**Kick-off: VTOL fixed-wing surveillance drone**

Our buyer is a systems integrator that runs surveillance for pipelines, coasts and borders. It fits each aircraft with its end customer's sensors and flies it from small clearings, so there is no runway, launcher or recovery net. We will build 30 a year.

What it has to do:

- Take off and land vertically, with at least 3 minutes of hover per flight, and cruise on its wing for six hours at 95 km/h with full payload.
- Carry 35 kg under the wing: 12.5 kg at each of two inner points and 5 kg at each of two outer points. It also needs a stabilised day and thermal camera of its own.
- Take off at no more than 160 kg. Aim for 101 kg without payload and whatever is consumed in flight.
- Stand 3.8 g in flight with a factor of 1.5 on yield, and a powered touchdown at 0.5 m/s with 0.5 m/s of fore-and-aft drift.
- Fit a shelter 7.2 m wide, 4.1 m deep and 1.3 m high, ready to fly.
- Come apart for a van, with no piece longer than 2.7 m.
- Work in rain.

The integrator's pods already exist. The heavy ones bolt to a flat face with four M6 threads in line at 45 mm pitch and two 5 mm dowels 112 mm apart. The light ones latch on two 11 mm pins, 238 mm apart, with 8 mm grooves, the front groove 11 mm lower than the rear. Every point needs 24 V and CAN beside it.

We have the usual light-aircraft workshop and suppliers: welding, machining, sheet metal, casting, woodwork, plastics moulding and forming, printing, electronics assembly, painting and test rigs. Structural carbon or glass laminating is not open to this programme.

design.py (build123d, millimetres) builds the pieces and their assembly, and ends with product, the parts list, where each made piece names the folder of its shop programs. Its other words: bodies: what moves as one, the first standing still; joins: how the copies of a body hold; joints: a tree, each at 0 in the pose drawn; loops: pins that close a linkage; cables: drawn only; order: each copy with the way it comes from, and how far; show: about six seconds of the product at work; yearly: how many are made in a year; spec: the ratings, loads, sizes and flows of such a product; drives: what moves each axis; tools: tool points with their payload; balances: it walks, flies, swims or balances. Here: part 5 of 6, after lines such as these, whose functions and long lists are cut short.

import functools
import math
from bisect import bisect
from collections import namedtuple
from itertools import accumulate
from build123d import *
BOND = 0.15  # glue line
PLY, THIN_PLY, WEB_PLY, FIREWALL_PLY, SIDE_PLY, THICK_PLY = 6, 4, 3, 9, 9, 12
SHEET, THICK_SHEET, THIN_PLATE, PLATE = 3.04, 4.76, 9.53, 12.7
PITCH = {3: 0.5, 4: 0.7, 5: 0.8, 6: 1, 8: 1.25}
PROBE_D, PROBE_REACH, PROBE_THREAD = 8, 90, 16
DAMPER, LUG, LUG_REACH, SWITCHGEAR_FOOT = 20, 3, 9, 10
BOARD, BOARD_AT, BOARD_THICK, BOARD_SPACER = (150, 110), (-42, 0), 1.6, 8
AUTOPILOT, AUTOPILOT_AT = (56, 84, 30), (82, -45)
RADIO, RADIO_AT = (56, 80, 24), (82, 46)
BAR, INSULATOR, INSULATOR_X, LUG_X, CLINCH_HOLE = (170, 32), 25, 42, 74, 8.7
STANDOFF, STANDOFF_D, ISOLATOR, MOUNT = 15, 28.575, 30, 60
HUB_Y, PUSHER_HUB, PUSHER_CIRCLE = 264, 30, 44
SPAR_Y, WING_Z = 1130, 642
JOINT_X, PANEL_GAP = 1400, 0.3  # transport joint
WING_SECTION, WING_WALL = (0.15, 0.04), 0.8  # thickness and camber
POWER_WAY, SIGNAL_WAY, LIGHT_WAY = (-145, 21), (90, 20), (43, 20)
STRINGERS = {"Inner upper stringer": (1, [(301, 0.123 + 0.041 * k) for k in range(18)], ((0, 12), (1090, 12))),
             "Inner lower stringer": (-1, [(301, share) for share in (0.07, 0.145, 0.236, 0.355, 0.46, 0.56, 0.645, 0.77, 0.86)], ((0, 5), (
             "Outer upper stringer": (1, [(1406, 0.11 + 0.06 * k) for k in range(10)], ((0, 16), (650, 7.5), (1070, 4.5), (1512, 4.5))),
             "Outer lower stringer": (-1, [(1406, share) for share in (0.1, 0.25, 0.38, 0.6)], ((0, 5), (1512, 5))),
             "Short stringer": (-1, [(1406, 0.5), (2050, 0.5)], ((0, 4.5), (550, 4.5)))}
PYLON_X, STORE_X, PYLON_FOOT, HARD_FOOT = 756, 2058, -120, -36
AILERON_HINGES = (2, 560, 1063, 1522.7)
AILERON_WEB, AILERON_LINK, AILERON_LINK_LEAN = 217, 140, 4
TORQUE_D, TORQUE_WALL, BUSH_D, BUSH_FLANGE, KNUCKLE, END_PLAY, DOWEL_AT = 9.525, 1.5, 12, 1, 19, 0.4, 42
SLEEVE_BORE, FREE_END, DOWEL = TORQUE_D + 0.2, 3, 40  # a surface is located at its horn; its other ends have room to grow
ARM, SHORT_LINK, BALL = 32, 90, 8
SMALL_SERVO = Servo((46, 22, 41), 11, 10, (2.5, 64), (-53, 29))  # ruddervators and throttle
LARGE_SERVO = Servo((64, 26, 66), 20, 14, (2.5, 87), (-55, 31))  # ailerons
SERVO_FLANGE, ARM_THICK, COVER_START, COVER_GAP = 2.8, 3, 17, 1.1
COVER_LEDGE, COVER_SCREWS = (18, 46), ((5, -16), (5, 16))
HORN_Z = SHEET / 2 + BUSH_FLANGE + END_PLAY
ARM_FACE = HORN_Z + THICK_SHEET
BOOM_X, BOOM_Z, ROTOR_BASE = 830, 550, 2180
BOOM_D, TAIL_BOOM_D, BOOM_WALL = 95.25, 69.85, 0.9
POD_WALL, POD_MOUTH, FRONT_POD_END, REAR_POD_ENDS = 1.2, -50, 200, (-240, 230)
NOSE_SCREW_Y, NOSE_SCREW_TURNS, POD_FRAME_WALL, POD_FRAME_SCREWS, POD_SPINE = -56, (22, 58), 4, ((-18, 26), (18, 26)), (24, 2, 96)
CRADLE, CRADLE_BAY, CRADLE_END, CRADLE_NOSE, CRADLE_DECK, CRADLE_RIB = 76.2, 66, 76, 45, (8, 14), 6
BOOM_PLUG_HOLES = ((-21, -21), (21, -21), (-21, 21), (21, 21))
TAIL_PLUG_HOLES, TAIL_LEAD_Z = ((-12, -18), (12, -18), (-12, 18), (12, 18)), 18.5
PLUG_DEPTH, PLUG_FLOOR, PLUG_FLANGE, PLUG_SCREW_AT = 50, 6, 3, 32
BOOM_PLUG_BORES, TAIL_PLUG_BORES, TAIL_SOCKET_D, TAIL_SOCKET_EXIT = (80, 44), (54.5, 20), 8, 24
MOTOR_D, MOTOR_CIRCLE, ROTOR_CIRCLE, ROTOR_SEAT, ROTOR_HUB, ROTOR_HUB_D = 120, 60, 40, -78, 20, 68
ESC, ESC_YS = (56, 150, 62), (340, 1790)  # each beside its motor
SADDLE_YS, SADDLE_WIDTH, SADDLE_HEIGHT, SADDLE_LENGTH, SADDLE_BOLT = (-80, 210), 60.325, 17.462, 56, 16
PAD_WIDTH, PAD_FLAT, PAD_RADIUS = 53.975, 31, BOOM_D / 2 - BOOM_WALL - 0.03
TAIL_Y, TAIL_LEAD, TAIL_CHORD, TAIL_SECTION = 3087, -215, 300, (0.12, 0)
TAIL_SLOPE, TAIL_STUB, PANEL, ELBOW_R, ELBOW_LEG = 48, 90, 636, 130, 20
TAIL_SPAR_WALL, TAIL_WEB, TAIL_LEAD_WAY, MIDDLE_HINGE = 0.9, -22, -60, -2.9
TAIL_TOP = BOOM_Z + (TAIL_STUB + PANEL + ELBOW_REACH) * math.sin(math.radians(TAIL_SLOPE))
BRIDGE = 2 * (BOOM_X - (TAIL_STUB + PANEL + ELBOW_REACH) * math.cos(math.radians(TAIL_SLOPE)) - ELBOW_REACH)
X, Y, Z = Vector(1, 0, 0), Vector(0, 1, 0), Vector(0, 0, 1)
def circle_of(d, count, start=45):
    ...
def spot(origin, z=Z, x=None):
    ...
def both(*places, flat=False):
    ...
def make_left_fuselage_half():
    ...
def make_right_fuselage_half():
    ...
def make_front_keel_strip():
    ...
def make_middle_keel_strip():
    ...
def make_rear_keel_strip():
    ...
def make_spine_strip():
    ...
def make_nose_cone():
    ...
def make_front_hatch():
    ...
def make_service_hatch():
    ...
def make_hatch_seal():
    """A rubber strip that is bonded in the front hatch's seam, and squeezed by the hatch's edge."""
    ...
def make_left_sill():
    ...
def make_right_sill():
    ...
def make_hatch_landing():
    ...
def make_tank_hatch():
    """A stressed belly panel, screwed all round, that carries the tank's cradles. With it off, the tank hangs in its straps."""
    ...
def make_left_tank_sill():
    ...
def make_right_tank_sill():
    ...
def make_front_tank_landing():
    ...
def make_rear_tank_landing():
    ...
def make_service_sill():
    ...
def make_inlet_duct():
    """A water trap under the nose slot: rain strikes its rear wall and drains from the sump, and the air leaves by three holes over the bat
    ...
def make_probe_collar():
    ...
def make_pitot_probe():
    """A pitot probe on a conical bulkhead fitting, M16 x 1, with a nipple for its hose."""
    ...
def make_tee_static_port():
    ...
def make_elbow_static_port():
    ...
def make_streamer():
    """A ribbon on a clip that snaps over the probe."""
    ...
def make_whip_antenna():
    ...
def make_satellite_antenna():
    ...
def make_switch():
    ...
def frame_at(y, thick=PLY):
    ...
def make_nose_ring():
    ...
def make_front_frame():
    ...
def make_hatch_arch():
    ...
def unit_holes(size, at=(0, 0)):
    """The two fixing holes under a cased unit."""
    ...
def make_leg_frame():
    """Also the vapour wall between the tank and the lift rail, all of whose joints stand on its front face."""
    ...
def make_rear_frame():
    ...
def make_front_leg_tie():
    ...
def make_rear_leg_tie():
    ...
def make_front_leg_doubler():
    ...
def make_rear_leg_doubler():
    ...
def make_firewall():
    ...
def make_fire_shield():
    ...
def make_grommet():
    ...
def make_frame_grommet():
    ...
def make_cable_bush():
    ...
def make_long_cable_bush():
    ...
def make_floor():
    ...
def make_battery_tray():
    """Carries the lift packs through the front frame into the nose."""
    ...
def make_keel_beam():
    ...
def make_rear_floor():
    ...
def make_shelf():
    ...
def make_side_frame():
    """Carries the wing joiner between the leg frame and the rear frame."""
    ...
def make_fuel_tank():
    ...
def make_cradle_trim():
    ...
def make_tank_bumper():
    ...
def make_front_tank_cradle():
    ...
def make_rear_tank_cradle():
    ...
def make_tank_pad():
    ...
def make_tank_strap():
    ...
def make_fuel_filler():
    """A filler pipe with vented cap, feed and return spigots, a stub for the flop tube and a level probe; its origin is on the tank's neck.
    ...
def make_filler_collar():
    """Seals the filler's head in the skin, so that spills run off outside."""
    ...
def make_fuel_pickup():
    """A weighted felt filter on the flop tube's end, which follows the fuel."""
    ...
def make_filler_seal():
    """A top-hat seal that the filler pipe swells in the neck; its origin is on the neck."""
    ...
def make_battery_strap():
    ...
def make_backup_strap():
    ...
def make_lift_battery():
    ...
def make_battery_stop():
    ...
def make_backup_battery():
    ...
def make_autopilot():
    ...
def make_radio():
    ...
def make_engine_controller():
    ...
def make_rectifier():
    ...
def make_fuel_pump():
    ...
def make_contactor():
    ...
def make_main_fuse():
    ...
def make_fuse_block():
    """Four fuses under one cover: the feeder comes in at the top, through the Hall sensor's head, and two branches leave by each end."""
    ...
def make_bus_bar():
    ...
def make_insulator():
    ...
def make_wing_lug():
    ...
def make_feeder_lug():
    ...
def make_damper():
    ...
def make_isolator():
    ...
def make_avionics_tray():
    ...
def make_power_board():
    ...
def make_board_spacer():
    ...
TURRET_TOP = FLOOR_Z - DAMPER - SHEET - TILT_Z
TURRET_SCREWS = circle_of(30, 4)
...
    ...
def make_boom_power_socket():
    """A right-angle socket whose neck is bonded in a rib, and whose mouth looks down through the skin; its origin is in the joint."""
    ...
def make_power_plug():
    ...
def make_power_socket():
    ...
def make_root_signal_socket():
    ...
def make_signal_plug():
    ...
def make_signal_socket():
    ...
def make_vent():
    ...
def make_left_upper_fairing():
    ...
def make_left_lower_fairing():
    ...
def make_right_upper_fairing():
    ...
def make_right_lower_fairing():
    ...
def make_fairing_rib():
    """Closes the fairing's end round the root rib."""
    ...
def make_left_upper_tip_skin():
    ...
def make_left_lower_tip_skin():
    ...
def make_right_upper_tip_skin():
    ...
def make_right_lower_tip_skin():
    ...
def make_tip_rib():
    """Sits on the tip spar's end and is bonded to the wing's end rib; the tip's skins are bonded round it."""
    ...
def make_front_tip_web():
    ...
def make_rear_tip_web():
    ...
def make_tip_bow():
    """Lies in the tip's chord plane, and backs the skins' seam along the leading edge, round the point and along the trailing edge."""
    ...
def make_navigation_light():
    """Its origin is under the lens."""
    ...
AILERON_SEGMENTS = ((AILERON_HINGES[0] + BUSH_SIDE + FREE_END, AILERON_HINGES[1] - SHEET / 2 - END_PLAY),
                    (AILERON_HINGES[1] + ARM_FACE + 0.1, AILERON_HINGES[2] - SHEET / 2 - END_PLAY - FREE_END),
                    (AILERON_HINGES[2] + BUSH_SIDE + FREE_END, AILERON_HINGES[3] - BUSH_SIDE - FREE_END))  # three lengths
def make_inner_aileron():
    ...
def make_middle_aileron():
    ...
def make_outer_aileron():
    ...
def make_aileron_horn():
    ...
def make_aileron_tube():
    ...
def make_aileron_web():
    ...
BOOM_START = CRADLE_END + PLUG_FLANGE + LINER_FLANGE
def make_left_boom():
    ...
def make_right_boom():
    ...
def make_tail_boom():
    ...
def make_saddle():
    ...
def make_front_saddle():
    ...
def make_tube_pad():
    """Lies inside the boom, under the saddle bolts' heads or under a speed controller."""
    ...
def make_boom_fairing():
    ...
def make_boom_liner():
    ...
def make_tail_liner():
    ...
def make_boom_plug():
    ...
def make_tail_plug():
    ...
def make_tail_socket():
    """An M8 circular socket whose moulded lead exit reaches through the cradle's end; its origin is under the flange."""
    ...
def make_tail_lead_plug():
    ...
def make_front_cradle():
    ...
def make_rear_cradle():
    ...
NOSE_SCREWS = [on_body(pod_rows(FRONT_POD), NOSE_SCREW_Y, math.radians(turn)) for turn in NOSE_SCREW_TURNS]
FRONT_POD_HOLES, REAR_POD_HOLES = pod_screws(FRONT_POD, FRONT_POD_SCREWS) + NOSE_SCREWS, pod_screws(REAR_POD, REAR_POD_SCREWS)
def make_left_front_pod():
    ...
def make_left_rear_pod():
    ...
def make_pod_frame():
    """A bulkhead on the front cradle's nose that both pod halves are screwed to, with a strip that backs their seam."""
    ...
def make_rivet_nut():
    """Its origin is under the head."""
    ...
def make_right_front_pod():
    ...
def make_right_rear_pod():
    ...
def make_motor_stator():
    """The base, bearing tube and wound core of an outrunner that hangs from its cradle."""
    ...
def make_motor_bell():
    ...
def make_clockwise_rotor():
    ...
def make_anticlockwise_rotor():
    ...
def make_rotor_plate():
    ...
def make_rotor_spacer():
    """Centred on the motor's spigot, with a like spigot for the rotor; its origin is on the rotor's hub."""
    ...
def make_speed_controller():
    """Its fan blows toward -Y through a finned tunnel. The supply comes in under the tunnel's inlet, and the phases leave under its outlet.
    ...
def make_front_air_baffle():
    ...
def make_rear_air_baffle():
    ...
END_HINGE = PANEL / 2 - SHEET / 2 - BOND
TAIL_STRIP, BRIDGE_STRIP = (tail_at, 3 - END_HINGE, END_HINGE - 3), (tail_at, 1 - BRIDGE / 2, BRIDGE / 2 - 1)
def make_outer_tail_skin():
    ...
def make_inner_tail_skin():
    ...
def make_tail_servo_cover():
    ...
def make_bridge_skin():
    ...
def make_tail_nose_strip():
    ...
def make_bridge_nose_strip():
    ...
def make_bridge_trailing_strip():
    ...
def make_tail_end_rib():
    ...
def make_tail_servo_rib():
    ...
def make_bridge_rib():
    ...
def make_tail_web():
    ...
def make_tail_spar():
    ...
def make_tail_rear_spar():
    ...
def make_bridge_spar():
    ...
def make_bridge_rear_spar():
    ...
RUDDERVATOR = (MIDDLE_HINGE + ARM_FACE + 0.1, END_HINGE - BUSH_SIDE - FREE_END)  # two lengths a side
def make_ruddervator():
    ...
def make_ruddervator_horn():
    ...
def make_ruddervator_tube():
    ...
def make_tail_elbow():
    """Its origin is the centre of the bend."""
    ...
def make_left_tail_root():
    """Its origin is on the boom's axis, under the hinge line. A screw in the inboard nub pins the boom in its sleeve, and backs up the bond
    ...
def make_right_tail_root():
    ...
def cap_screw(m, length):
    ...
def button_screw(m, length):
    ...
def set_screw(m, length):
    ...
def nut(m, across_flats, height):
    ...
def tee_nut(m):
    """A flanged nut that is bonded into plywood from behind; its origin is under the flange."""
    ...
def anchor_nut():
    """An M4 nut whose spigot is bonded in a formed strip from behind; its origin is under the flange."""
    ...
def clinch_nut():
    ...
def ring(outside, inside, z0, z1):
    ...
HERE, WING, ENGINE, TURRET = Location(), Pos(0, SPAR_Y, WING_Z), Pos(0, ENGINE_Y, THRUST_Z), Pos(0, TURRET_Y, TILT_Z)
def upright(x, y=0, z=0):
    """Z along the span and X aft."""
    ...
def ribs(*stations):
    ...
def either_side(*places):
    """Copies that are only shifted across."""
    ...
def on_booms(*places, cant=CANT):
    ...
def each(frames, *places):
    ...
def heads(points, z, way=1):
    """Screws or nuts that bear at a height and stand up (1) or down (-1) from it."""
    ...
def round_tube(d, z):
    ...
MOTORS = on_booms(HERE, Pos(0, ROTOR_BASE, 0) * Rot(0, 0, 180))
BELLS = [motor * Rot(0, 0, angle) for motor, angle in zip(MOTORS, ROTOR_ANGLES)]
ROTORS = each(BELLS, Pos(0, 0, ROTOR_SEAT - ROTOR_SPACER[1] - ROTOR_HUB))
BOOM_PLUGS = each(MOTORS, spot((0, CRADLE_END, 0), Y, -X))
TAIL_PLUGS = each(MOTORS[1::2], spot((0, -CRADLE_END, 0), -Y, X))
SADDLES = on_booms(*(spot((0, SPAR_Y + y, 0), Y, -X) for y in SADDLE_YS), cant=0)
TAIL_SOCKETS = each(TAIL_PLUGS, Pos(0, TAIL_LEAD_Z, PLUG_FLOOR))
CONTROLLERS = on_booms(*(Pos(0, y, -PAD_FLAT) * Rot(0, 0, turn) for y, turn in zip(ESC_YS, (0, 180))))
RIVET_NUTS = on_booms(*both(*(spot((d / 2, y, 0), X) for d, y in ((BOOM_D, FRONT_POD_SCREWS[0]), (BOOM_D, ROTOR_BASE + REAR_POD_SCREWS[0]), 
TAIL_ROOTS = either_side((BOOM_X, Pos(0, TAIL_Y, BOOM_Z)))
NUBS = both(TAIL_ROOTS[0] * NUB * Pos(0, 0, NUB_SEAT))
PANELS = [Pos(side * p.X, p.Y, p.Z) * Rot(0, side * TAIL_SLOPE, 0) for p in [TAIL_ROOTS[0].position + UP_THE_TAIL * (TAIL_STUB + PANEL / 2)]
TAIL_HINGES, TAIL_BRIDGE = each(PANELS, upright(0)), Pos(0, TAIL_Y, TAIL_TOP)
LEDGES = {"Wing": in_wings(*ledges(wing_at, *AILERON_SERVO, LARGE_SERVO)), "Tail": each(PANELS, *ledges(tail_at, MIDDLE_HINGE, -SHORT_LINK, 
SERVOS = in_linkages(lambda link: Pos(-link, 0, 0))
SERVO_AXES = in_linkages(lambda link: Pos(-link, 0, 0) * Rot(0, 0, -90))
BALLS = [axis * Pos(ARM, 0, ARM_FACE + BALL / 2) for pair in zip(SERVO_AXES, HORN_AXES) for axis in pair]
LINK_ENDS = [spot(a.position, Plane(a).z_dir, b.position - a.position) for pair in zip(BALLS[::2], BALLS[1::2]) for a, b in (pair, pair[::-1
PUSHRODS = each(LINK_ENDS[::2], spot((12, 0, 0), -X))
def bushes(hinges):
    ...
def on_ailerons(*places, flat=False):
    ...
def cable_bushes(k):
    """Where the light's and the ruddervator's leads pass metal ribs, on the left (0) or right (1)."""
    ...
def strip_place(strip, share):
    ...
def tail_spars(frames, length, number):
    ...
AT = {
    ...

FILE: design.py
    **{f"{name} aileron": on_ailerons(Pos(0, 0, start)) for name, (start, _) in zip(("Inner", "Middle", "Outer"), AILERON_SEGMENTS)},
    "Aileron horn": on_ailerons(Pos(0, 0, AILERON_HINGES[1] + HORN_Z + THICK_SHEET / 2), flat=True),
    "Aileron tube": on_ailerons(Pos(0, 0, AILERON_HINGES[0] - SHEET / 2)),
    "Aileron dowel": on_ailerons(*(Pos(DOWEL_AT, 0, (a[1] + b[0] - DOWEL) / 2) for a, b in zip(AILERON_SEGMENTS, AILERON_SEGMENTS[1:]))),
    "Aileron bush": on_ailerons(*bushes(AILERON_HINGES)),
    "Aileron set screw": on_ailerons(spot((0, TORQUE_D / 2 + 6, AILERON_HINGES[1] + HORN_Z + THICK_SHEET / 2), Y)),

    "Aileron servo case": SERVOS[:2], "Servo case": SERVOS[2:],
    "Aileron servo arm": SERVO_AXES[:2], "Servo arm": SERVO_AXES[2:],
    "Servo screw": [screw for places, servo in ((SERVOS[:2], LARGE_SERVO), (SERVOS[2:], SMALL_SERVO)) for screw in each(places, *heads(servo_holes(servo), SHEET / 2 + SERVO_FLANGE))],
    "Rod end": LINK_ENDS,
    "Rod end ball": BALLS,
    "Ball screw": each(BALLS, Pos(0, 0, BALL / 2)),
    "Long pushrod": PUSHRODS[:2],
    "Short pushrod": PUSHRODS[2:],
    "Pushrod nut": each(LINK_ENDS, spot((22, 0, 0), X)),
    "Left servo cover": [WING], "Right servo cover": [WING], "Tail servo cover": PANELS,
    **{f"{name} ledge": each(places, Pos(0, 0, -WING_WALL - BOND - SHEET / 2)) for name, places in LEDGES.items()},
    **{f"{name} cover screw": each(places, *heads(COVER_SCREWS, 0.03)) for name, places in LEDGES.items()},

    **{f"{side} boom": [place] for side, place in zip(("Left", "Right"), on_booms(spot((0, BOOM_START, 0), Y, Z), cant=0))},
    "Front saddle": SADDLES[::2],
    "Saddle": SADDLES[1::2],
    "Saddle pad": SADDLES,
    "Boom bolt": on_booms(*heads([(0, SPAR_Y + y) for y in BOOM_BOLTS], PAD_FLAT, -1), cant=0),
    "Boom fairing": either_side((BOOM_X, WING)),
    "Controller pad": on_booms(*(spot((0, y, 0), Y, X) for y in ESC_YS)),
    "Speed controller": CONTROLLERS,
    "Front air baffle": on_booms(frame_at(ESC_YS[0], 0)),
    "Rear air baffle": on_booms(frame_at(ESC_YS[1], 0)),
    "Controller screw": each(CONTROLLERS, *heads([(0, -SADDLE_BOLT), (0, SADDLE_BOLT)], PAD_FLAT - BOOM_D / 2, -1)),
    "Front cradle": MOTORS[::2],
    "Rear cradle": MOTORS[1::2],
    "Boom plug": BOOM_PLUGS,
    "Tail plug": TAIL_PLUGS,
    "Boom liner": each(BOOM_PLUGS, Pos(0, 0, BOOM_START - CRADLE_END)),
    "Tail liner": each(TAIL_PLUGS, Pos(0, 0, BOOM_START - CRADLE_END)),
    "Tail socket": TAIL_SOCKETS,
    "Tail lead plug": TAIL_SOCKETS,
    "Plug screw": each(BOOM_PLUGS, *heads(BOOM_PLUG_HOLES, PLUG_FLOOR)),
    "Tail plug screw": each(TAIL_PLUGS, *heads(TAIL_PLUG_HOLES, PLUG_FLOOR)),
    "Boom screw": each(BOOM_PLUGS, *round_tube(BOOM_D, PLUG_SCREW_AT)),
    "Tail boom screw": each(TAIL_PLUGS, *round_tube(TAIL_BOOM_D, PLUG_SCREW_AT)),
    "Motor stator": MOTORS,
    "Motor bell": BELLS,
    "Motor screw": each(MOTORS, *heads(circle_of(MOTOR_CIRCLE, 4), CRADLE_DECK[1])),
    "Clockwise rotor": ROTORS[::3],
    "Anticlockwise rotor": ROTORS[1:3],
    "Rotor spacer": each(ROTORS, Pos(0, 0, ROTOR_HUB)),
    "Rotor plate": each(ROTORS, Pos(0, 0, -THICK_SHEET / 2)),
    "Rotor screw": each(ROTORS, *heads(circle_of(ROTOR_CIRCLE, 4), -THICK_SHEET, -1)),
    **{f"{side} {end} pod": on_booms(Pos(0, y, 0)) for side in ("Left", "Right") for end, y in (("front", 0), ("rear", ROTOR_BASE))},
    "Pod frame": MOTORS[::2],
    "Pod frame screw": each(MOTORS[::2], *(spot((x, -CRADLE_NOSE - POD_FRAME_WALL, z), -Y) for x, z in POD_FRAME_SCREWS)),
    "Pod insert": each(on_booms(*both(*NOSE_SCREWS)), Pos(0, 0, -POD_WALL - 0.3)),
    "Pod nose screw": on_booms(*both(*NOSE_SCREWS)),
    "Rivet nut": RIVET_NUTS,
    "Pod screw": on_booms(*both(FRONT_POD_HOLES[0] * Pos(0, 0, 0.15), *each([Pos(0, ROTOR_BASE, 0)], *REAR_POD_HOLES))),

    "Tail boom": on_booms(spot((0, ROTOR_BASE + BOOM_START, 0), Y, Z)),
    "Left tail root": TAIL_ROOTS[:1], "Right tail root": TAIL_ROOTS[1:],
    "Tail root insert": NUBS,  # flush, so that the screw's head seats on brass
    "Tail root screw": NUBS,
    "Tail elbow": [Pos(side * (BRIDGE / 2 + ELBOW_LEG), TAIL_Y, TAIL_TOP - ELBOW_R) * Rot(0, side * TAIL_SLOPE / 2, 0) for side in (1, -1)],
    "Outer tail skin": PANELS,
    "Inner tail skin": PANELS,
    "Tail spar": tail_spars(PANELS, PANEL, 0),
    "Tail rear spar": tail_spars(PANELS, PANEL, 1),
    "Tail end rib": each(PANELS, upright(-END_HINGE), upright(END_HINGE)),
    "Tail servo rib": each(PANELS, upright(MIDDLE_HINGE)),
    "Cable bush": cable_bushes(0) + cable_bushes(1),
    "Long cable bush": each(ribs(STORE_X), Pos(*LIGHT_WAY, -THIN_PLATE / 2)),
    "Tail web": each(PANELS, frame_at(TAIL_WEB, WEB_PLY)),
    "Tail bush": each(TAIL_HINGES, *bushes((-END_HINGE, MIDDLE_HINGE, END_HINGE))),
    "Ruddervator": each(TAIL_HINGES, Pos(0, 0, -RUDDERVATOR[1]), Pos(0, 0, RUDDERVATOR[0])),
    "Ruddervator horn": each(TAIL_HINGES, Pos(0, 0, MIDDLE_HINGE + HORN_Z + THICK_SHEET / 2)),
    "Ruddervator tube": each(TAIL_HINGES, Pos(0, 0, -END_HINGE - SHEET / 2)),
    "Ruddervator dowel": each(TAIL_HINGES, Pos(DOWEL_AT, 0, -DOWEL / 2)),
    "Ruddervator set screw": each(TAIL_HINGES, spot((0, TORQUE_D / 2 + 6, MIDDLE_HINGE + HORN_Z + THICK_SHEET / 2), Y)),
    "Tail nose strip": each(PANELS, strip_place(TAIL_STRIP, 0)),
    "Bridge nose strip": [TAIL_BRIDGE * strip_place(BRIDGE_STRIP, 0)],
    "Bridge trailing strip": [TAIL_BRIDGE * strip_place(BRIDGE_STRIP, 1)],
    "Bridge skin": [TAIL_BRIDGE, TAIL_BRIDGE * Rot(0, 180, 0)],
    "Bridge spar": tail_spars([TAIL_BRIDGE], BRIDGE, 0),
    "Bridge rear spar": tail_spars([TAIL_BRIDGE], BRIDGE, 1),
    "Bridge rib": each([TAIL_BRIDGE], *(upright(k * (BRIDGE - THIN_PLY - PANEL_GAP) / 2) for k in (-1, 0, 1))),
}


if __name__ == "__main__":
    assembly = Compound(children=[
        *(AT["Left fuselage half"] * make_left_fuselage_half()),  # Left fuselage half
        *(AT["Right fuselage half"] * make_right_fuselage_half()),  # Right fuselage half
        *(AT["Nose cone"] * make_nose_cone()),  # Nose cone
        *(AT["Front hatch"] * make_front_hatch()),  # Front hatch
        *(AT["Service hatch"] * make_service_hatch()),  # Service hatch
        *(AT["Left sill"] * make_left_sill()),  # Left sill
        *(AT["Right sill"] * make_right_sill()),  # Right sill
        *(AT["Hatch landing"] * make_hatch_landing()),  # Hatch landing
        *(AT["Service sill"] * make_service_sill()),  # Service sill
        *(AT["Inlet duct"] * make_inlet_duct()),  # Inlet duct
        *(AT["Front keel strip"] * make_front_keel_strip()),  # Front keel strip
        *(AT["Rear keel strip"] * make_rear_keel_strip()),  # Rear keel strip
        *(AT["Spine strip"] * make_spine_strip()),  # Spine strip
        *(AT["Hatch seal"] * make_hatch_seal()),  # Hatch seal
        *(AT["Sill nut"] * anchor_nut()),  # Sill nut
        *(AT["Hatch screw"] * button_screw(4, 10)),  # Hatch screw
        *(AT["Tank hatch"] * make_tank_hatch()),  # Tank hatch
        *(AT["Left tank sill"] * make_left_tank_sill()),  # Left tank sill
        *(AT["Right tank sill"] * make_right_tank_sill()),  # Right tank sill
        *(AT["Front tank landing"] * make_front_tank_landing()),  # Front tank landing
        *(AT["Rear tank landing"] * make_rear_tank_landing()),  # Rear tank landing
        *(AT["Middle keel strip"] * make_middle_keel_strip()),  # Middle keel strip
        *(AT["Tank hatch nut"] * anchor_nut()),  # Tank hatch nut
        *(AT["Tank hatch screw"] * button_screw(4, 10)),  # Tank hatch screw
        *(AT["Duct nut"] * anchor_nut()),  # Duct nut
        *(AT["Duct screw"] * button_screw(4, 10)),  # Duct screw
        *(AT["Probe collar"] * make_probe_collar()),  # Probe collar
        *(AT["Pitot probe"] * make_pitot_probe()),  # Pitot probe
        *(AT["Tee static port"] * make_tee_static_port()),  # Tee static port
        *(AT["Elbow static port"] * make_elbow_static_port()),  # Elbow static port
        *(AT["Probe nut"] * nut(16, 24, 8)),  # Probe nut
        *(AT["Streamer"] * make_streamer()),  # Streamer
        *(AT["Whip antenna"] * make_whip_antenna()),  # Whip antenna
        *(AT["Antenna nut"] * nut(6, 10, 3)),  # Antenna nut
        *(AT["Satellite antenna"] * make_satellite_antenna()),  # Satellite antenna
        *(AT["Arming key"] * make_switch()),  # Arming key
        *(AT["Ignition switch"] * make_switch()),  # Ignition switch
        *(AT["Panel nut"] * nut(12, 18, 6)),  # Panel nut
        *(AT["Nose ring"] * make_nose_ring()),  # Nose ring
        *(AT["Front frame"] * make_front_frame()),  # Front frame
        *(AT["Hatch arch"] * make_hatch_arch()),  # Hatch arch
        *(AT["Leg frame"] * make_leg_frame()),  # Leg frame
        *(AT["Rear frame"] * make_rear_frame()),  # Rear frame
        *(AT["Front leg tie"] * make_front_leg_tie()),  # Front leg tie
        *(AT["Rear leg tie"] * make_rear_leg_tie()),  # Rear leg tie
        *(AT["Front leg doubler"] * make_front_leg_doubler()),  # Front leg doubler
        *(AT["Rear leg doubler"] * make_rear_leg_doubler()),  # Rear leg doubler
        *(AT["Frame grommet"] * make_frame_grommet()),  # Frame grommet
        *(AT["Firewall"] * make_firewall()),  # Firewall
        *(AT["Fire shield"] * make_fire_shield()),  # Fire shield
        *(AT["Grommet"] * make_grommet()),  # Grommet
        *(AT["Floor"] * make_floor()),  # Floor
        *(AT["Keel beam"] * make_keel_beam()),  # Keel beam
        *(AT["Rear floor"] * make_rear_floor()),  # Rear floor
        *(AT["Shelf"] * make_shelf()),  # Shelf
        *(AT["Side frame"] * make_side_frame()),  # Side frame
        *(AT["Fuel tank"] * make_fuel_tank()),  # Fuel tank
        *(AT["Front tank cradle"] * make_front_tank_cradle()),  # Front tank cradle
        *(AT["Rear tank cradle"] * make_rear_tank_cradle()),  # Rear tank cradle
        *(AT["Tank pad"] * make_tank_pad()),  # Tank pad
        *(AT["Tank strap"] * make_tank_strap()),  # Tank strap
        *(AT["Filler seal"] * make_filler_seal()),  # Filler seal
        *(AT["Fuel filler"] * make_fuel_filler()),  # Fuel filler
        *(AT["Filler collar"] * make_filler_collar()),  # Filler collar
        *(AT["Fuel pickup"] * make_fuel_pickup()),  # Fuel pickup
        *(AT["Cradle trim"] * make_cradle_trim()),  # Cradle trim
        *(AT["Tank bumper"] * make_tank_bumper()),  # Tank bumper
        *(AT["Fuel pump"] * make_fuel_pump()),  # Fuel pump
        *(AT["Engine controller"] * make_engine_controller()),  # Engine controller
        *(AT["Rectifier"] * make_rectifier()),  # Rectifier
        *(AT["Floor nut"] * tee_nut(4)),  # Floor nut
        *(AT["Floor screw"] * button_screw(4, 10)),  # Floor screw
        *(AT["Battery tray"] * make_battery_tray()),  # Battery tray
        *(AT["Lift battery"] * make_lift_battery()),  # Lift battery
        *(AT["Battery strap"] * make_battery_strap()),  # Battery strap
        *(AT["Battery stop"] * make_battery_stop()),  # Battery stop
        *(AT["Backup battery"] * make_backup_battery()),  # Backup battery
        *(AT["Backup strap"] * make_backup_strap()),  # Backup strap
        *(AT["Contactor"] * make_contactor()),  # Contactor
        *(AT["Main fuse"] * make_main_fuse()),  # Main fuse
        *(AT["Fuse block"] * make_fuse_block()),  # Fuse block
        *(AT["Switchgear nut"] * tee_nut(5)),  # Switchgear nut
        *(AT["Switchgear screw"] * button_screw(5, 16)),  # Switchgear screw
        *(AT["Insulator"] * make_insulator()),  # Insulator
        *(AT["Insulator screw"] * button_screw(6, 12)),  # Insulator screw
        *(AT["Bus bar"] * make_bus_bar()),  # Bus bar
        *(AT["Bar nut"] * nut(6, 10, 7)),  # Bar nut
        *(AT["Wing lug"] * make_wing_lug()),  # Wing lug
        *(AT["Feeder lug"] * make_feeder_lug()),  # Feeder lug
        *(AT["Lug screw"] * button_screw(6, 12)),  # Lug screw
        *(AT["Lug nut"] * clinch_nut()),  # Lug nut
        *(AT["Tray damper"] * make_damper()),  # Tray damper
        *(AT["Turret damper"] * make_damper()),  # Turret damper
        *(AT["Damper screw"] * button_screw(4, 10)),  # Damper screw
        *(AT["Avionics tray"] * make_avionics_tray()),  # Avionics tray
        *(AT["Tray screw"] * button_screw(4, 8)),  # Tray screw
        *(AT["Autopilot"] * make_autopilot()),  # Autopilot
        *(AT["Radio"] * make_radio()),  # Radio
        *(AT["Unit screw"] * button_screw(4, 10)),  # Unit screw
        *(AT["Power board"] * make_power_board()),  # Power board
        *(AT["Board spacer"] * make_board_spacer()),  # Board spacer
        *(AT["Board screw"] * button_screw(3, 5)),  # Board screw
        *(AT["Spacer screw"] * button_screw(3, 8)),  # Spacer screw
        *(AT["Camera plate"] * make_camera_plate()),  # Camera plate
        *(AT["Plate screw"] * button_screw(4, 8)),  # Plate screw
        *(AT["Turret screw"] * button_screw(4, 8)),  # Turret screw
        *(AT["Turret base"] * make_turret_base()),  # Turret base
        *(AT["Turret yoke"] * make_turret_yoke()),  # Turret yoke
        *(AT["Camera"] * make_camera()),  # Camera
        *(AT["Leg"] * make_leg()),  # Leg
        *(AT["Leg socket"] * make_leg_socket()),  # Leg socket
        *(AT["Socket washer"] * ring(18, 6.4, 0, 1.6)),  # Socket washer
        *(AT["Socket screw"] * button_screw(6, 20)),  # Socket screw
        *(AT["Leg washer"] * ring(9, 4.3, 0, 0.8)),  # Leg washer
        *(AT["Leg screw"] * cap_screw(4, 35)),  # Leg screw
        *(AT["Foot"] * make_foot()),  # Foot
        *(AT["Ferrule"] * make_ferrule()),  # Ferrule
        *(AT["Sole"] * make_sole()),  # Sole
        *(AT["Engine standoff"] * make_engine_standoff()),  # Engine standoff
        *(AT["Isolator"] * make_isolator()),  # Isolator
        *(AT["Firewall washer"] * ring(24, 8.4, 0, 2)),  # Firewall washer
        *(AT["Firewall bolt"] * cap_screw(8, 35)),  # Firewall bolt
        *(AT["Engine bolt"] * cap_screw(8, 16)),  # Engine bolt
        *(AT["Engine"] * make_engine()),  # Engine
        *(AT["Crank hub"] * make_crank_hub()),  # Crank hub
        *(AT["Throttle lever"] * make_throttle_lever()),  # Throttle lever
        *(AT["Throttle bracket"] * make_throttle_bracket()),  # Throttle bracket
        *(AT["Bracket screw"] * button_screw(4, 10)),  # Bracket screw
        *(AT["Silencer"] * make_silencer()),  # Silencer
        *(AT["Silencer screw"] * cap_screw(5, 12)),  # Silencer screw
        *(AT["Cooling hood"] * make_cooling_hood()),  # Cooling hood
        *(AT["Front baffle"] * make_front_baffle()),  # Front baffle
        *(AT["Rear baffle"] * make_rear_baffle()),  # Rear baffle
        *(AT["Hood screw"] * button_screw(5, 10)),  # Hood screw
        *(AT["Pusher"] * make_pusher()),  # Pusher
        *(AT["Pusher plate"] * make_pusher_plate()),  # Pusher plate
        *(AT["Pusher screw"] * cap_screw(5, 45)),  # Pusher screw
        *(AT["Joiner"] * make_joiner()),  # Joiner
        *(AT["Cross tube"] * make_cross_tube()),  # Cross tube
        *(AT["Lock pin"] * make_lock_pin()),  # Lock pin
        *(AT["Lock collar"] * make_lock_collar()),  # Lock collar
        *(AT["Lock screw"] * set_screw(6, 12)),  # Lock screw
        *(AT["Left upper fairing"] * make_left_upper_fairing()),  # Left upper fairing
        *(AT["Left lower fairing"] * make_left_lower_fairing()),  # Left lower fairing
        *(AT["Left inner upper skin"] * make_left_inner_upper_skin()),  # Left inner upper skin
        *(AT["Left inner lower skin"] * make_left_inner_lower_skin()),  # Left inner lower skin
        *(AT["Left outer upper skin"] * make_left_outer_upper_skin()),  # Left outer upper skin
        *(AT["Left outer lower skin"] * make_left_outer_lower_skin()),  # Left outer lower skin
        *(AT["Right upper fairing"] * make_right_upper_fairing()),  # Right upper fairing
        *(AT["Right lower fairing"] * make_right_lower_fairing()),  # Right lower fairing
        *(AT["Right inner upper skin"] * make_right_inner_upper_skin()),  # Right inner upper skin
        *(AT["Right inner lower skin"] * make_right_inner_lower_skin()),  # Right inner lower skin
        *(AT["Right outer upper skin"] * make_right_outer_upper_skin()),  # Right outer upper skin
        *(AT["Right outer lower skin"] * make_right_outer_lower_skin()),  # Right outer lower skin
        *(AT["Fairing rib"] * make_fairing_rib()),  # Fairing rib
        *(AT["Root rib"] * make_root_rib()),  # Root rib
        *(AT["Power socket"] * make_power_socket()),  # Power socket
        *(AT["Power plug"] * make_power_plug()),  # Power plug
        *(AT["Root signal socket"] * make_root_signal_socket()),  # Root signal socket
        *(AT["Signal socket"] * make_signal_socket()),  # Signal socket
        *(AT["Signal plug"] * make_signal_plug()),  # Signal plug
        *(AT["Inner spar"] * make_inner_spar()),  # Inner spar
        *(AT["Inner rear spar"] * make_inner_rear_spar()),  # Inner rear spar
        *(AT["Outer spar"] * make_outer_spar()),  # Outer spar
        *(AT["Joiner collar"] * make_joiner_collar()),  # Joiner collar
        *(AT["Spar collar"] * make_spar_collar()),  # Spar collar
        *(AT["Outer rear spar"] * make_outer_rear_spar()),  # Outer rear spar
        *(AT["Tip spar"] * make_tip_spar()),  # Tip spar
        *(AT["Inner rib 1"] * make_inner_rib_1()),  # Inner rib 1
        *(AT["Inner rib 2"] * make_inner_rib_2()),  # Inner rib 2
        *(AT["Inner rib 3"] * make_inner_rib_3()),  # Inner rib 3
        *(AT["Inner rib 4"] * make_inner_rib_4()),  # Inner rib 4
        *(AT["Inner rib 5"] * make_inner_rib_5()),  # Inner rib 5
        *(AT["Outer rib 1"] * make_outer_rib_1()),  # Outer rib 1
        *(AT["Outer rib 2"] * make_outer_rib_2()),  # Outer rib 2
        *(AT["Outer rib 3"] * make_outer_rib_3()),  # Outer rib 3
        *(AT["Hinge rib 1"] * make_hinge_rib_1()),  # Hinge rib 1
        *(AT["Hinge rib 2"] * make_hinge_rib_2()),  # Hinge rib 2
        *(AT["Hinge rib 3"] * make_hinge_rib_3()),  # Hinge rib 3
        *(AT["Hinge rib 4"] * make_hinge_rib_4()),  # Hinge rib 4

        *(AT["Socket rib"] * make_socket_rib()),  # Socket rib
        *(AT["Root doubler"] * make_root_doubler()),  # Root doubler
        *(AT["Inner upper stringer"] * make_inner_upper_stringer()),  # Inner upper stringer
        *(AT["Inner lower stringer"] * make_inner_lower_stringer()),  # Inner lower stringer
        *(AT["Outer upper stringer"] * make_outer_upper_stringer()),  # Outer upper stringer
        *(AT["Outer lower stringer"] * make_outer_lower_stringer()),  # Outer lower stringer
        *(AT["Short stringer"] * make_short_stringer()),  # Short stringer
        *(AT["Left inner nose strip"] * make_left_inner_nose_strip()),  # Left inner nose strip
        *(AT["Right inner nose strip"] * make_right_inner_nose_strip()),  # Right inner nose strip
        *(AT["Left outer nose strip"] * make_left_outer_nose_strip()),  # Left outer nose strip
        *(AT["Right outer nose strip"] * make_right_outer_nose_strip()),  # Right outer nose strip
        *(AT["Trailing strip"] * make_trailing_strip()),  # Trailing strip
        *(AT["Boom power socket"] * make_boom_power_socket()),  # Boom power socket
        *(AT["Boom power plug"] * make_boom_power_plug()),  # Boom power plug
        *(AT["Payload socket"] * make_payload_socket()),  # Payload socket
        *(AT["Compass"] * make_compass()),  # Compass
        *(AT["Boom rib"] * make_boom_rib()),  # Boom rib
        *(AT["Pylon rib"] * make_pylon_rib()),  # Pylon rib
        *(AT["Store rib"] * make_store_rib()),  # Store rib
        *(AT["Pylon fairing"] * make_pylon_fairing()),  # Pylon fairing
        *(AT["Store rail"] * make_store_rail()),  # Store rail
        *(AT["Rail bolt"] * cap_screw(6, 20)),  # Rail bolt
        *(AT["Store spike"] * make_store_spike()),  # Store spike
        *(AT["Vent"] * make_vent()),  # Vent
        *(AT["Left upper tip skin"] * make_left_upper_tip_skin()),  # Left upper tip skin
        *(AT["Left lower tip skin"] * make_left_lower_tip_skin()),  # Left lower tip skin
        *(AT["Right upper tip skin"] * make_right_upper_tip_skin()),  # Right upper tip skin
        *(AT["Right lower tip skin"] * make_right_lower_tip_skin()),  # Right lower tip skin
        *(AT["Tip rib"] * make_tip_rib()),  # Tip rib
        *(AT["Front tip web"] * make_front_tip_web()),  # Front tip web
        *(AT["Rear tip web"] * make_rear_tip_web()),  # Rear tip web
        *(AT["Tip bow"] * make_tip_bow()),  # Tip bow
        *(AT["Red light"] * make_navigation_light()),  # Red light
        *(AT["Green light"] * make_navigation_light()),  # Green light
        *(AT["Aileron web"] * make_aileron_web()),  # Aileron web
        *(AT["Inner aileron"] * make_inner_aileron()),  # Inner aileron
        *(AT["Middle aileron"] * make_middle_aileron()),  # Middle aileron
        *(AT["Outer aileron"] * make_outer_aileron()),  # Outer aileron
        *(AT["Aileron horn"] * make_aileron_horn()),  # Aileron horn
        *(AT["Aileron tube"] * make_aileron_tube()),  # Aileron tube
        *(AT["Aileron dowel"] * make_dowel()),  # Aileron dowel
        *(AT["Aileron bush"] * make_bush()),  # Aileron bush
        *(AT["Aileron set screw"] * set_screw(3, 6)),  # Aileron set screw
        *(AT["Aileron servo case"] * make_aileron_servo_case()),  # Aileron servo case
        *(AT["Aileron servo arm"] * make_servo_arm()),  # Aileron servo arm
        *(AT["Servo case"] * make_servo_case()),  # Servo case
        *(AT["Servo arm"] * make_servo_arm()),  # Servo arm
        *(AT["Servo screw"] * button_screw(3, 6)),  # Servo screw
        *(AT["Rod end"] * make_rod_end()),  # Rod end
        *(AT["Rod end ball"] * make_rod_end_ball()),  # Rod end ball
        *(AT["Ball screw"] * cap_screw(3, 12)),  # Ball screw
        *(AT["Long pushrod"] * pushrod(AILERON_LINK)),  # Long pushrod
        *(AT["Short pushrod"] * pushrod(SHORT_LINK)),  # Short pushrod
        *(AT["Pushrod nut"] * nut(4, 7, 2)),  # Pushrod nut
        *(AT["Left servo cover"] * make_left_servo_cover()),  # Left servo cover
        *(AT["Right servo cover"] * make_right_servo_cover()),  # Right servo cover
        *(AT["Tail servo cover"] * make_tail_servo_cover()),  # Tail servo cover
        *(AT["Wing ledge"] * make_cover_ledge()),  # Wing ledge
        *(AT["Tail ledge"] * make_cover_ledge()),  # Tail ledge
        *(AT["Wing cover screw"] * button_screw(3, 5)),  # Wing cover screw
        *(AT["Tail cover screw"] * button_screw(3, 5)),  # Tail cover screw
        *(AT["Left boom"] * make_left_boom()),  # Left boom
        *(AT["Right boom"] * make_right_boom()),  # Right boom
        *(AT["Front saddle"] * make_front_saddle()),  # Front saddle
        *(AT["Saddle"] * make_saddle()),  # Saddle
        *(AT["Saddle pad"] * make_tube_pad()),  # Saddle pad
        *(AT["Boom bolt"] * cap_screw(8, 40)),  # Boom bolt
        *(AT["Boom fairing"] * make_boom_fairing()),  # Boom fairing
        *(AT["Controller pad"] * make_tube_pad()),  # Controller pad
        *(AT["Speed controller"] * make_speed_controller()),  # Speed controller
        *(AT["Front air baffle"] * make_front_air_baffle()),  # Front air baffle
        *(AT["Rear air baffle"] * make_rear_air_baffle()),  # Rear air baffle
        *(AT["Controller screw"] * button_screw(6, 25)),  # Controller screw
        *(AT["Front cradle"] * make_front_cradle()),  # Front cradle
        *(AT["Rear cradle"] * make_rear_cradle()),  # Rear cradle
        *(AT["Boom plug"] * make_boom_plug()),  # Boom plug
        *(AT["Tail plug"] * make_tail_plug()),  # Tail plug
        *(AT["Boom liner"] * make_boom_liner()),  # Boom liner
        *(AT["Tail liner"] * make_tail_liner()),  # Tail liner
        *(AT["Tail socket"] * make_tail_socket()),  # Tail socket
        *(AT["Tail lead plug"] * make_tail_lead_plug()),  # Tail lead plug
        *(AT["Plug screw"] * cap_screw(6, 16)),  # Plug screw
        *(AT["Tail plug screw"] * cap_screw(6, 16)),  # Tail plug screw
        *(AT["Boom screw"] * button_screw(4, 8)),  # Boom screw
        *(AT["Tail boom screw"] * button_screw(4, 8)),  # Tail boom screw
        *(AT["Motor stator"] * make_motor_stator()),  # Motor stator
        *(AT["Motor bell"] * make_motor_bell()),  # Motor bell
        *(AT["Motor screw"] * cap_screw(6, 16)),  # Motor screw
        *(AT["Clockwise rotor"] * make_clockwise_rotor()),  # Clockwise rotor
        *(AT["Anticlockwise rotor"] * make_anticlockwise_rotor()),  # Anticlockwise rotor
        *(AT["Rotor spacer"] * make_rotor_spacer()),  # Rotor spacer
        *(AT["Rotor plate"] * make_rotor_plate()),  # Rotor plate
        *(AT["Rotor screw"] * cap_screw(6, 50)),  # Rotor screw
        *(AT["Left front pod"] * make_left_front_pod()),  # Left front pod
        *(AT["Left rear pod"] * make_left_rear_pod()),  # Left rear pod
        *(AT["Right front pod"] * make_right_front_pod()),  # Right front pod
        *(AT["Right rear pod"] * make_right_rear_pod()),  # Right rear pod
        *(AT["Pod screw"] * button_screw(4, 12)),  # Pod screw
        *(AT["Rivet nut"] * make_rivet_nut()),  # Rivet nut
        *(AT["Pod frame"] * make_pod_frame()),  # Pod frame
        *(AT["Pod frame screw"] * button_screw(4, 10)),  # Pod frame screw
        *(AT["Pod insert"] * ring(5, 4, -6, 0)),  # Pod insert
        *(AT["Pod nose screw"] * button_screw(4, 8)),  # Pod nose screw
        *(AT["Tail boom"] * make_tail_boom()),  # Tail boom
        *(AT["Left tail root"] * make_left_tail_root()),  # Left tail root
        *(AT["Right tail root"] * make_right_tail_root()),  # Right tail root
        *(AT["Tail root insert"] * ring(7, 6, -10, 0)),  # Tail root insert
        *(AT["Tail root screw"] * cap_screw(6, 20)),  # Tail root screw
        *(AT["Tail elbow"] * make_tail_elbow()),  # Tail elbow
        *(AT["Outer tail skin"] * make_outer_tail_skin()),  # Outer tail skin
        *(AT["Inner tail skin"] * make_inner_tail_skin()),  # Inner tail skin
        *(AT["Tail spar"] * make_tail_spar()),  # Tail spar
        *(AT["Tail rear spar"] * make_tail_rear_spar()),  # Tail rear spar
        *(AT["Tail end rib"] * make_tail_end_rib()),  # Tail end rib
        *(AT["Tail servo rib"] * make_tail_servo_rib()),  # Tail servo rib
        *(AT["Cable bush"] * make_cable_bush()),  # Cable bush
        *(AT["Long cable bush"] * make_long_cable_bush()),  # Long cable bush
        *(AT["Tail web"] * make_tail_web()),  # Tail web
        *(AT["Tail bush"] * make_bush()),  # Tail bush
        *(AT["Ruddervator"] * make_ruddervator()),  # Ruddervator
        *(AT["Ruddervator horn"] * make_ruddervator_horn()),  # Ruddervator horn
        *(AT["Ruddervator tube"] * make_ruddervator_tube()),  # Ruddervator tube
        *(AT["Ruddervator dowel"] * make_dowel()),  # Ruddervator dowel
        *(AT["Ruddervator set screw"] * set_screw(3, 6)),  # Ruddervator set screw
        *(AT["Tail nose strip"] * make_tail_nose_strip()),  # Tail nose strip
        *(AT["Bridge nose strip"] * make_bridge_nose_strip()),  # Bridge nose strip
        *(AT["Bridge trailing strip"] * make_bridge_trailing_strip()),  # Bridge trailing strip
        *(AT["Bridge skin"] * make_bridge_skin()),  # Bridge skin
        *(AT["Bridge spar"] * make_bridge_spar()),  # Bridge spar
        *(AT["Bridge rear spar"] * make_bridge_rear_spar()),  # Bridge rear spar
        *(AT["Bridge rib"] * make_bridge_rib()),  # Bridge rib
    ])


# ---------------------------------------------------------------- pieces

# The paint is two-pack polyurethane, which keeps petrol and sunlight off the skins. Bare aluminium is anodised, and wood varnished.
GREY, BLACK, BRONZE = "#b5b3ae paint", "#1e1d1c paint", "#5c4632 paint"
SIDES, ENDS = ("Left", "Right"), ("front", "rear")


def pairs(*pieces):
    return [f"{side} {piece}" for piece in pieces for side in SIDES]


def numbered(piece, count):
    return [f"{piece} {k + 1}" for k in range(count)]


def made(material, finish, *pieces, folder=None):
    return {piece: {"folder": folder or piece.lower().replace(" ", "_"), "material": material, "finish": finish} for piece in pieces}


def standard(name, *pieces):
    return {piece: {"bought": name} for piece in pieces}


def unit(name, material, finish, grams, *threads):
    return {"bought": name, "material": material, "finish": finish, "grams": grams, **({"threads": list(threads)} if threads else {})}


def thread(m, at, way, depth, male=False, pitch=None):
    return {"male": male, "d": m, "pitch": pitch or PITCH[m], "from": list(Vector(at)), "to": list(Vector(at) + way * depth)}


def tapped(m, points, z, way, depth):
    return [thread(m, (x, y, z), way, depth) for x, y in points]


ALLOY, TOUGH_ALLOY, STEEL, STAINLESS = "aluminium 6061-T6", "aluminium 7075-T6", "steel C45", "stainless steel 304"
MOTOR = "brushless outrunner lift motor with Hall sensors and a once-a-turn index sensor, 120 V 15 kW"
ENGINE_NAME = "two-stroke twin petrol motor 210 cc 13 kW, fuel-injected, with starter-generator 1 kW"
SERVO_NAME, AILERON_SERVO_NAME = (f"sealed brushless servo with steel gears, 24 V {torque} N m" for torque in (1.5, 5))
TURRET_NAME = "day and thermal camera turret with pan and tilt servo motors, slip ring and Ethernet video, 24 V 20 W"
BALL_LINK = "ball link M4 with 3 mm ball"
POWER_PINS, SIGNAL_PINS = "4 x 200 A and 12 signal pins, floating front-release contacts", "10 x 7 A, floating contacts"

PIECES = {
    **made("ASA", GREY, "Nose cone", "Front hatch"),
    **made("PC", GREY, "Service hatch", *pairs("fuselage half")),
    **made("ASA", GREY, *pairs("front pod", "rear pod"), "Outer tail skin", "Inner tail skin", "Bridge skin", "Tail servo cover",
           *pairs("inner upper skin", "inner lower skin", "outer upper skin", "outer lower skin", "servo cover", "upper fairing", "lower fairing", "upper tip skin", "lower tip skin")),
    **made("PC", BLACK, "Hatch landing", "Service sill", "Inlet duct", *pairs("sill")),
    **made("PC", "grey plastic", "Front keel strip"),
    **made("PC", GREY, "Rear keel strip"),
    **made("PC", "grey plastic", "Spine strip"),
    **made("ASA", "grey plastic", "Tail nose strip", "Bridge nose strip", *pairs("inner nose strip", "outer nose strip")),
    **made("spruce", "spruce", *STRINGERS, "Trailing strip", "Bridge trailing strip"),
    **made("PA12", GREY, "Inner aileron", "Middle aileron", "Outer aileron", "Ruddervator", *pairs("tail root"), "Tail elbow", "Boom fairing", "Pylon fairing"),
    **made("PA12", BLACK, "Foot", "Pod frame"),
    **made("PA12", "grey plastic", "Controller pad"),
    **made("plywood", "plywood", "Nose ring", "Front frame", "Hatch arch", "Leg frame", "Rear frame", "Firewall", "Floor", "Keel beam", "Rear floor", "Shelf", "Side frame",
           "Root doubler", "Socket rib", "Front tank cradle", "Rear tank cradle", "Battery tray", "Battery stop", "Avionics tray",
           "Root rib", "Fairing rib", "Tip rib", "Front tip web", "Rear tip web", "Tip bow", "Aileron web", "Tail web", "Bridge rib", *numbered("Inner rib", 5), *numbered("Outer rib", 3)),
    **made(TOUGH_ALLOY, "aluminium", "Joiner", "Cross tube", "Inner spar", "Inner rear spar", "Outer spar", "Outer rear spar", "Tip spar", "Aileron tube", "Ruddervator tube",
           "Tail spar", "Tail rear spar", "Bridge spar", "Bridge rear spar", *numbered("Hinge rib", 4), "Tail end rib", "Tail servo rib", "Aileron horn", "Ruddervator horn",
           "Boom rib", "Pylon rib", "Store rib", "Leg socket", "Front cradle", "Rear cradle", "Boom plug", "Tail plug", "Lock pin", "Rotor plate", "Pusher plate",
           "Front leg tie", "Rear leg tie"),
    **made(TOUGH_ALLOY, GREY, *pairs("boom"), "Tail boom"),
    **made(TOUGH_ALLOY, BLACK, "Leg", "Store spike"),
    **made(ALLOY, "aluminium", "Store rail", "Front saddle", "Saddle", "Saddle pad", "Joiner collar", "Spar collar", "Lock collar", "Boom liner", "Tail liner", "Engine standoff", "Rotor spacer", "Probe collar",
           "Camera plate", "Throttle bracket"),
    **made(ALLOY, "aluminium", "Wing ledge", "Tail ledge", folder="cover_ledge"),
    **made("aluminium 5052-H32", BRONZE, "Cooling hood", "Front baffle", "Rear baffle"),
    **made(STAINLESS, "stainless steel", "Fire shield"),
    **made("acetal (POM)", "black plastic", "Aileron bush", "Tail bush", folder="bush"),
    **made("copper", "copper", "Bus bar"),
    **made("HDPE", "white plastic", "Fuel tank"),
    **made("foam", "dark grey foam", "Tank pad", "Tank bumper", "Front air baffle", "Rear air baffle"),
    **made("rubber", "black rubber", "Sole"),
    **made("FR4", "green", "Power board"),
    **made("plywood", "plywood", "Front leg doubler", "Rear leg doubler"),
    **made("PC", GREY, "Tank hatch"),
    **made("PC", BLACK, *pairs("tank sill"), "Front tank landing", "Rear tank landing"),
    **made("PC", GREY, "Middle keel strip"),

    "Motor stator": unit(MOTOR, STEEL, BLACK, 1750, *tapped(6, circle_of(MOTOR_CIRCLE, 4), CRADLE_DECK[0], -Z, 12)),
    "Motor bell": unit(MOTOR, ALLOY, BLACK, 950, *tapped(6, circle_of(ROTOR_CIRCLE, 4), ROTOR_SEAT, Z, 13)),
    "Speed controller": unit("sealed brushless speed controller 120 V 200 A with cooling fan and rotor parking", ALLOY, BLACK, 700, *tapped(6, [(0, -SADDLE_BOLT), (0, SADDLE_BOLT)], 0, Z, 9)),
    "Clockwise rotor": unit("carbon propeller 40 x 19 inch, clockwise", "PA6-GF30", "#26201c plastic", 380),
    "Anticlockwise rotor": unit("carbon propeller 40 x 19 inch, anticlockwise", "PA6-GF30", "#26201c plastic", 380),
    "Pusher": unit("three-blade carbon propeller 22 x 26 inch", "PA6-GF30", "#26201c plastic", 420),
    "Engine": unit(ENGINE_NAME, "aluminium A356", "#3a3531 paint", 8200, *(thread(m, place.position, -Plane(place).z_dir, depth) for m, place, depth in ENGINE_TAPS)),
    "Crank hub": unit(ENGINE_NAME, STEEL, "steel", 600, *tapped(5, circle_of(PUSHER_CIRCLE, 6, 30), 0, -Z, 14)),
    "Throttle lever": unit(ENGINE_NAME, STEEL, "steel", 20, thread(3, (ARM, 0, ARM_FACE), -Z, ARM_THICK)),
    "Silencer": unit("canister silencer for a 105 cc cylinder", STAINLESS, "blackened steel", 420),
    "Engine controller": unit("engine control and ignition unit 24 V 40 W", ALLOY, BLACK, 330),
    "Rectifier": unit("generator rectifier and starter unit 24 V 1 kW", ALLOY, "aluminium", 480),
    "Fuel pump": unit("fuel pump with filter, regulator and shut-off valve 24 V 20 W, 3 bar", ALLOY, "aluminium", 300),
    "Fuel filler": unit("fuel filler with vented cap, feed and return spigots and level probe", ALLOY, GREY, 240),
    "Filler collar": unit("NBR sealing collar 40 x 50 x 13", "rubber NBR", "black rubber", 11),
    "Fuel pickup": unit("weighted felt fuel filter for a flop tube", "brass C360", "brass", 35),
    "Cradle trim": unit("NBR edge trim for 6 mm panels", "rubber NBR", "black rubber", 22),
    "Hatch seal": unit("EPDM sealing strip 4 x 1.6", "rubber EPDM", "black rubber", 16),
    "Filler seal": unit("NBR top-hat tank seal for a 36 mm hole", "rubber NBR", "black rubber", 4),
    "Isolator": unit("silicone isolator 30 x 30, M8 both ends", "silicone", "black rubber", 50, thread(8, (0, 0, 0), Z, 10), thread(8, (0, 0, ISOLATOR), -Z, 10)),
    **{name: unit("rubber damper 15 x 20, M4 both ends", "rubber NR", "black rubber", 8, thread(4, (0, 0, 0), Z, 6), thread(4, (0, 0, DAMPER), -Z, 6)) for name in ("Tray damper", "Turret damper")},
    "Ferrule": unit("rubber ferrule for 24 mm tube", "rubber NR", "black rubber", 16),
    # The grommets are filled round their leads with fuel-proof firewall sealant, which isn't drawn
    "Frame grommet": unit("NBR grommet for a 36 mm hole", "rubber NBR", "black rubber", 5),
    "Grommet": unit("silicone grommet for a 30 mm hole", "silicone", "black rubber", 6),
    "Cable bush": unit("nylon cable bush for a 10 mm hole", "PA6", "black plastic", 0.3),
    "Long cable bush": unit("nylon cable bush for a 14 mm hole, 10 long", "PA6", "black plastic", 0.8),
    "Servo case": unit(SERVO_NAME, ALLOY, BLACK, 105),
    "Aileron servo case": unit(AILERON_SERVO_NAME, ALLOY, BLACK, 340),
    **{piece: unit(name, TOUGH_ALLOY, "aluminium", 8, thread(3, (ARM, 0, ARM_FACE), -Z, ARM_THICK)) for piece, name in (("Servo arm", SERVO_NAME), ("Aileron servo arm", AILERON_SERVO_NAME))},
    "Rod end": unit(BALL_LINK, "PA6-GF30", "black plastic", 2, thread(4, (22, 0, 0), -X, 12)),
    "Rod end ball": unit(BALL_LINK, STAINLESS, "stainless steel", 2),
    "Turret base": unit(TURRET_NAME, ALLOY, "#33261e paint", 380, *tapped(4, TURRET_SCREWS, TURRET_TOP, -Z, 8)),
    "Turret yoke": unit(TURRET_NAME, ALLOY, "#33261e paint", 260),
    "Camera": unit(TURRET_NAME, ALLOY, "#33261e paint", 460),
    "Lift battery": unit("lithium polymer battery pack 12S 44.4 V 32 Ah 25C with protection and thermistor", "ABS", "#24282e plastic", 9400),
    "Backup battery": unit("lithium-ion battery pack 6S 22.2 V 5 Ah with 60 A fuse, protection and thermistor", "ABS", "#24282e plastic", 640),
    "Battery strap": unit("hook-and-loop strap 25 x 900", "fabric", "black fabric", 28),
    "Backup strap": unit("hook-and-loop strap 25 x 250", "fabric", "black fabric", 8),
    "Tank strap": unit("hook-and-loop strap 25 x 1400", "fabric", "black fabric", 38),
    "Contactor": unit("sealed contactor 500 A with precharge, coil 24 V 4 W", "PBT-GF30", "black plastic", 430),
    "Main fuse": unit("fuse 125 V 500 A in its holder", "PBT-GF30", "black plastic", 190),
    "Fuse block": unit("covered distribution block with four fuses 125 V 200 A, and an isolated current and voltage monitor to 1000 A with CAN", "PBT-GF30", "black plastic", 440),
    "Insulator": unit("standoff insulator M6 x 25, male and female", "PBT-GF30", "red plastic", 20, thread(6, (0, 0, 0), Z, 10), thread(6, (0, 0, INSULATOR), Z, 12, True)),
    "Wing lug": unit("crimp lug 25 mm2, M6", "copper", "tin", 10),
    "Feeder lug": unit("right-angle crimp lug 70 mm2, M6", "copper", "tin", 24),
    "Autopilot": unit("flight controller with pitot and static ports, 5 V 8 W", ALLOY, BLACK, 160, *tapped(4, unit_holes(AUTOPILOT), 0, Z, 8)),
    "Compass": unit("potted compass sensor with CAN, 24 V 0.5 W", "PA6", "black plastic", 10),
    "Radio": unit("data and video radio with Ethernet, 24 V 20 W", ALLOY, "aluminium", 170, *tapped(4, unit_holes(RADIO), 0, Z, 8)),
    "Board spacer": unit("hexagon spacer M3 x 8", "brass C360", "nickel", 1.3, thread(3, (0, 0, 0), Z, BOARD_SPACER)),
    "Whip antenna": unit("stub antenna 2.4 GHz, M6 bulkhead", "TPU", "#8d867c plastic", 12, thread(6, (0, 0, 0), -Z, 10, True)),
    "Satellite antenna": unit("GNSS antenna, M12 bulkhead", "ASA", "#4a4038 plastic", 35, thread(12, (0, 0, 0), -Z, 12, True, 1.75)),
    **{name: unit(f"sealed {kind} 30 V 2 A, M12", "zinc", "#3a302a paint", 22, thread(12, (0, 0, 0), -Z, 12, True, 1.75))
       for name, kind in (("Arming key", "two-pole key switch with three positions"), ("Ignition switch", "key switch"))},
    "Pitot probe": unit("pitot probe, M16 x 1 bulkhead", ALLOY, "#5a1f16 paint", 45, thread(PROBE_THREAD, (0, 0, 0), -Z, 22, True, 1)),
    **{f"{kind} static port": unit(f"bond-in flush static port, 6 mm, {kind.lower()} for 3 mm hose", ALLOY, GREY, 2) for kind in ("Tee", "Elbow")},
    "Streamer": unit("pitot warning streamer on a spring clip", "TPU", "#7a2416 plastic", 3),
    "Red light": unit("LED navigation light, red, 24 V 1 W", "PC", "#a02018 plastic", 2),
    "Green light": unit("LED navigation light, green, 24 V 1 W", "PC", "#1c7a3a plastic", 2),
    "Vent": unit("bond-in membrane vent, 8 mm", "PA6", "#3a3531 plastic", 1),
    "Power socket": unit(f"blind-mate socket, {POWER_PINS}", "PBT-GF30", "black plastic", 95),
    "Boom power socket": unit(f"right-angle blind-mate socket, {POWER_PINS}", "PBT-GF30", "black plastic", 130),
    **{name: unit(f"blind-mate plug, {POWER_PINS}", "PBT-GF30", "black plastic", grams) for name, grams in (("Power plug", 95), ("Boom power plug", 85))},
    **{name: unit(f"blind-mate socket, {SIGNAL_PINS}", "PBT-GF30", "black plastic", 14) for name in ("Root signal socket", "Signal socket")},
    "Signal plug": unit(f"blind-mate plug, {SIGNAL_PINS}", "PBT-GF30", "black plastic", 14),
    "Payload socket": unit("bond-in circular socket with sealing cap, 4 x 4 A", "PBT-GF30", "#b5b3ae plastic", 5),
    "Tail socket": unit("circular panel socket M8, 4 x 4 A", "PBT-GF30", "black plastic", 4, thread(TAIL_SOCKET_D, (0, 0, 11), -Z, 7, True, 1)),
    "Tail lead plug": unit("circular cable plug M8, 4 x 4 A", "TPU", "black plastic", 6, thread(TAIL_SOCKET_D, (0, 0, 4), Z, 7, False, 1)),
    **{name: unit(f"bond-in tee nut M{m} x 5.5", STAINLESS, "stainless steel", 2, thread(m, (0, 0, 0.5 - PLY), Z, 6.7)) for name, m in (("Floor nut", 4), ("Switchgear nut", 5))},
    **{name: unit("bond-in anchor nut M4, flange 12", STAINLESS, "stainless steel", 2, thread(4, (0, 0, -1.2), Z, 6)) for name in ("Sill nut", "Duct nut", "Tank hatch nut")},
    "Rivet nut": unit("thin-head rivet nut M4 x 10", ALLOY, "aluminium", 0.5, thread(4, (0, 0, -9.5), Z, 10)),
    "Socket washer": unit("large washer ISO 7093 M6, 18 x 1.6", STAINLESS, "stainless steel", 3),
    "Firewall washer": unit("large washer ISO 7093 M8, 24 x 2", STAINLESS, "stainless steel", 6),

    **standard("ISO4762 M3x12", "Ball screw"),
    **standard("ISO4762 M4x35", "Leg screw"),
    **standard("ISO4762 M5x12", "Silencer screw"),
    **standard("ISO4762 M5x45", "Pusher screw"),
    **standard("ISO4762 M6x16", "Plug screw", "Tail plug screw", "Motor screw"),
    **standard("ISO4762 M6x20", "Rail bolt", "Tail root screw"),
    **standard("ISO4762 M6x50", "Rotor screw"),
    **standard("ISO4762 M8x16", "Engine bolt"),
    **standard("ISO4762 M8x35", "Firewall bolt"),
    **standard("ISO4762 M8x40", "Boom bolt"),
    **standard("ISO7380 M3x5", "Board screw", "Wing cover screw", "Tail cover screw"),
    **standard("ISO7380 M3x6", "Servo screw"),
    **standard("ISO7380 M3x8", "Spacer screw"),
    **standard("ISO7380 M4x8", "Tray screw", "Plate screw", "Turret screw", "Boom screw", "Tail boom screw", "Pod nose screw"),
    **standard("ISO7380 M4x10", "Hatch screw", "Tank hatch screw", "Duct screw", "Damper screw", "Unit screw", "Bracket screw", "Floor screw", "Pod frame screw"),
    **standard("ISO7380 M4x12", "Pod screw"),
    **standard("ISO7380 M5x10", "Hood screw"),
    **standard("ISO7380 M5x16", "Switchgear screw"),
    **standard("ISO7380 M6x12", "Insulator screw", "Lug screw"),
    **standard("ISO7380 M6x20", "Socket screw"),
    **standard("ISO7380 M6x25", "Controller screw"),
    **standard("ISO4026 M6x12", "Lock screw"),
    **standard("ISO4026 M3x6", "Aileron set screw", "Ruddervator set screw"),
    **standard("INSERT M4x6", "Pod insert"),
    **standard("INSERT M6x10", "Tail root insert"),
    **standard("ISO7040 M6", "Bar nut"),
    **standard("CLINCH M6", "Lug nut"),
    **standard("ISO4035 M4", "Pushrod nut"),
    **standard("ISO4035 M6", "Antenna nut"),
    **standard("ISO4035 M12", "Panel nut"),
    **standard("ISO4035 M16x1", "Probe nut"),
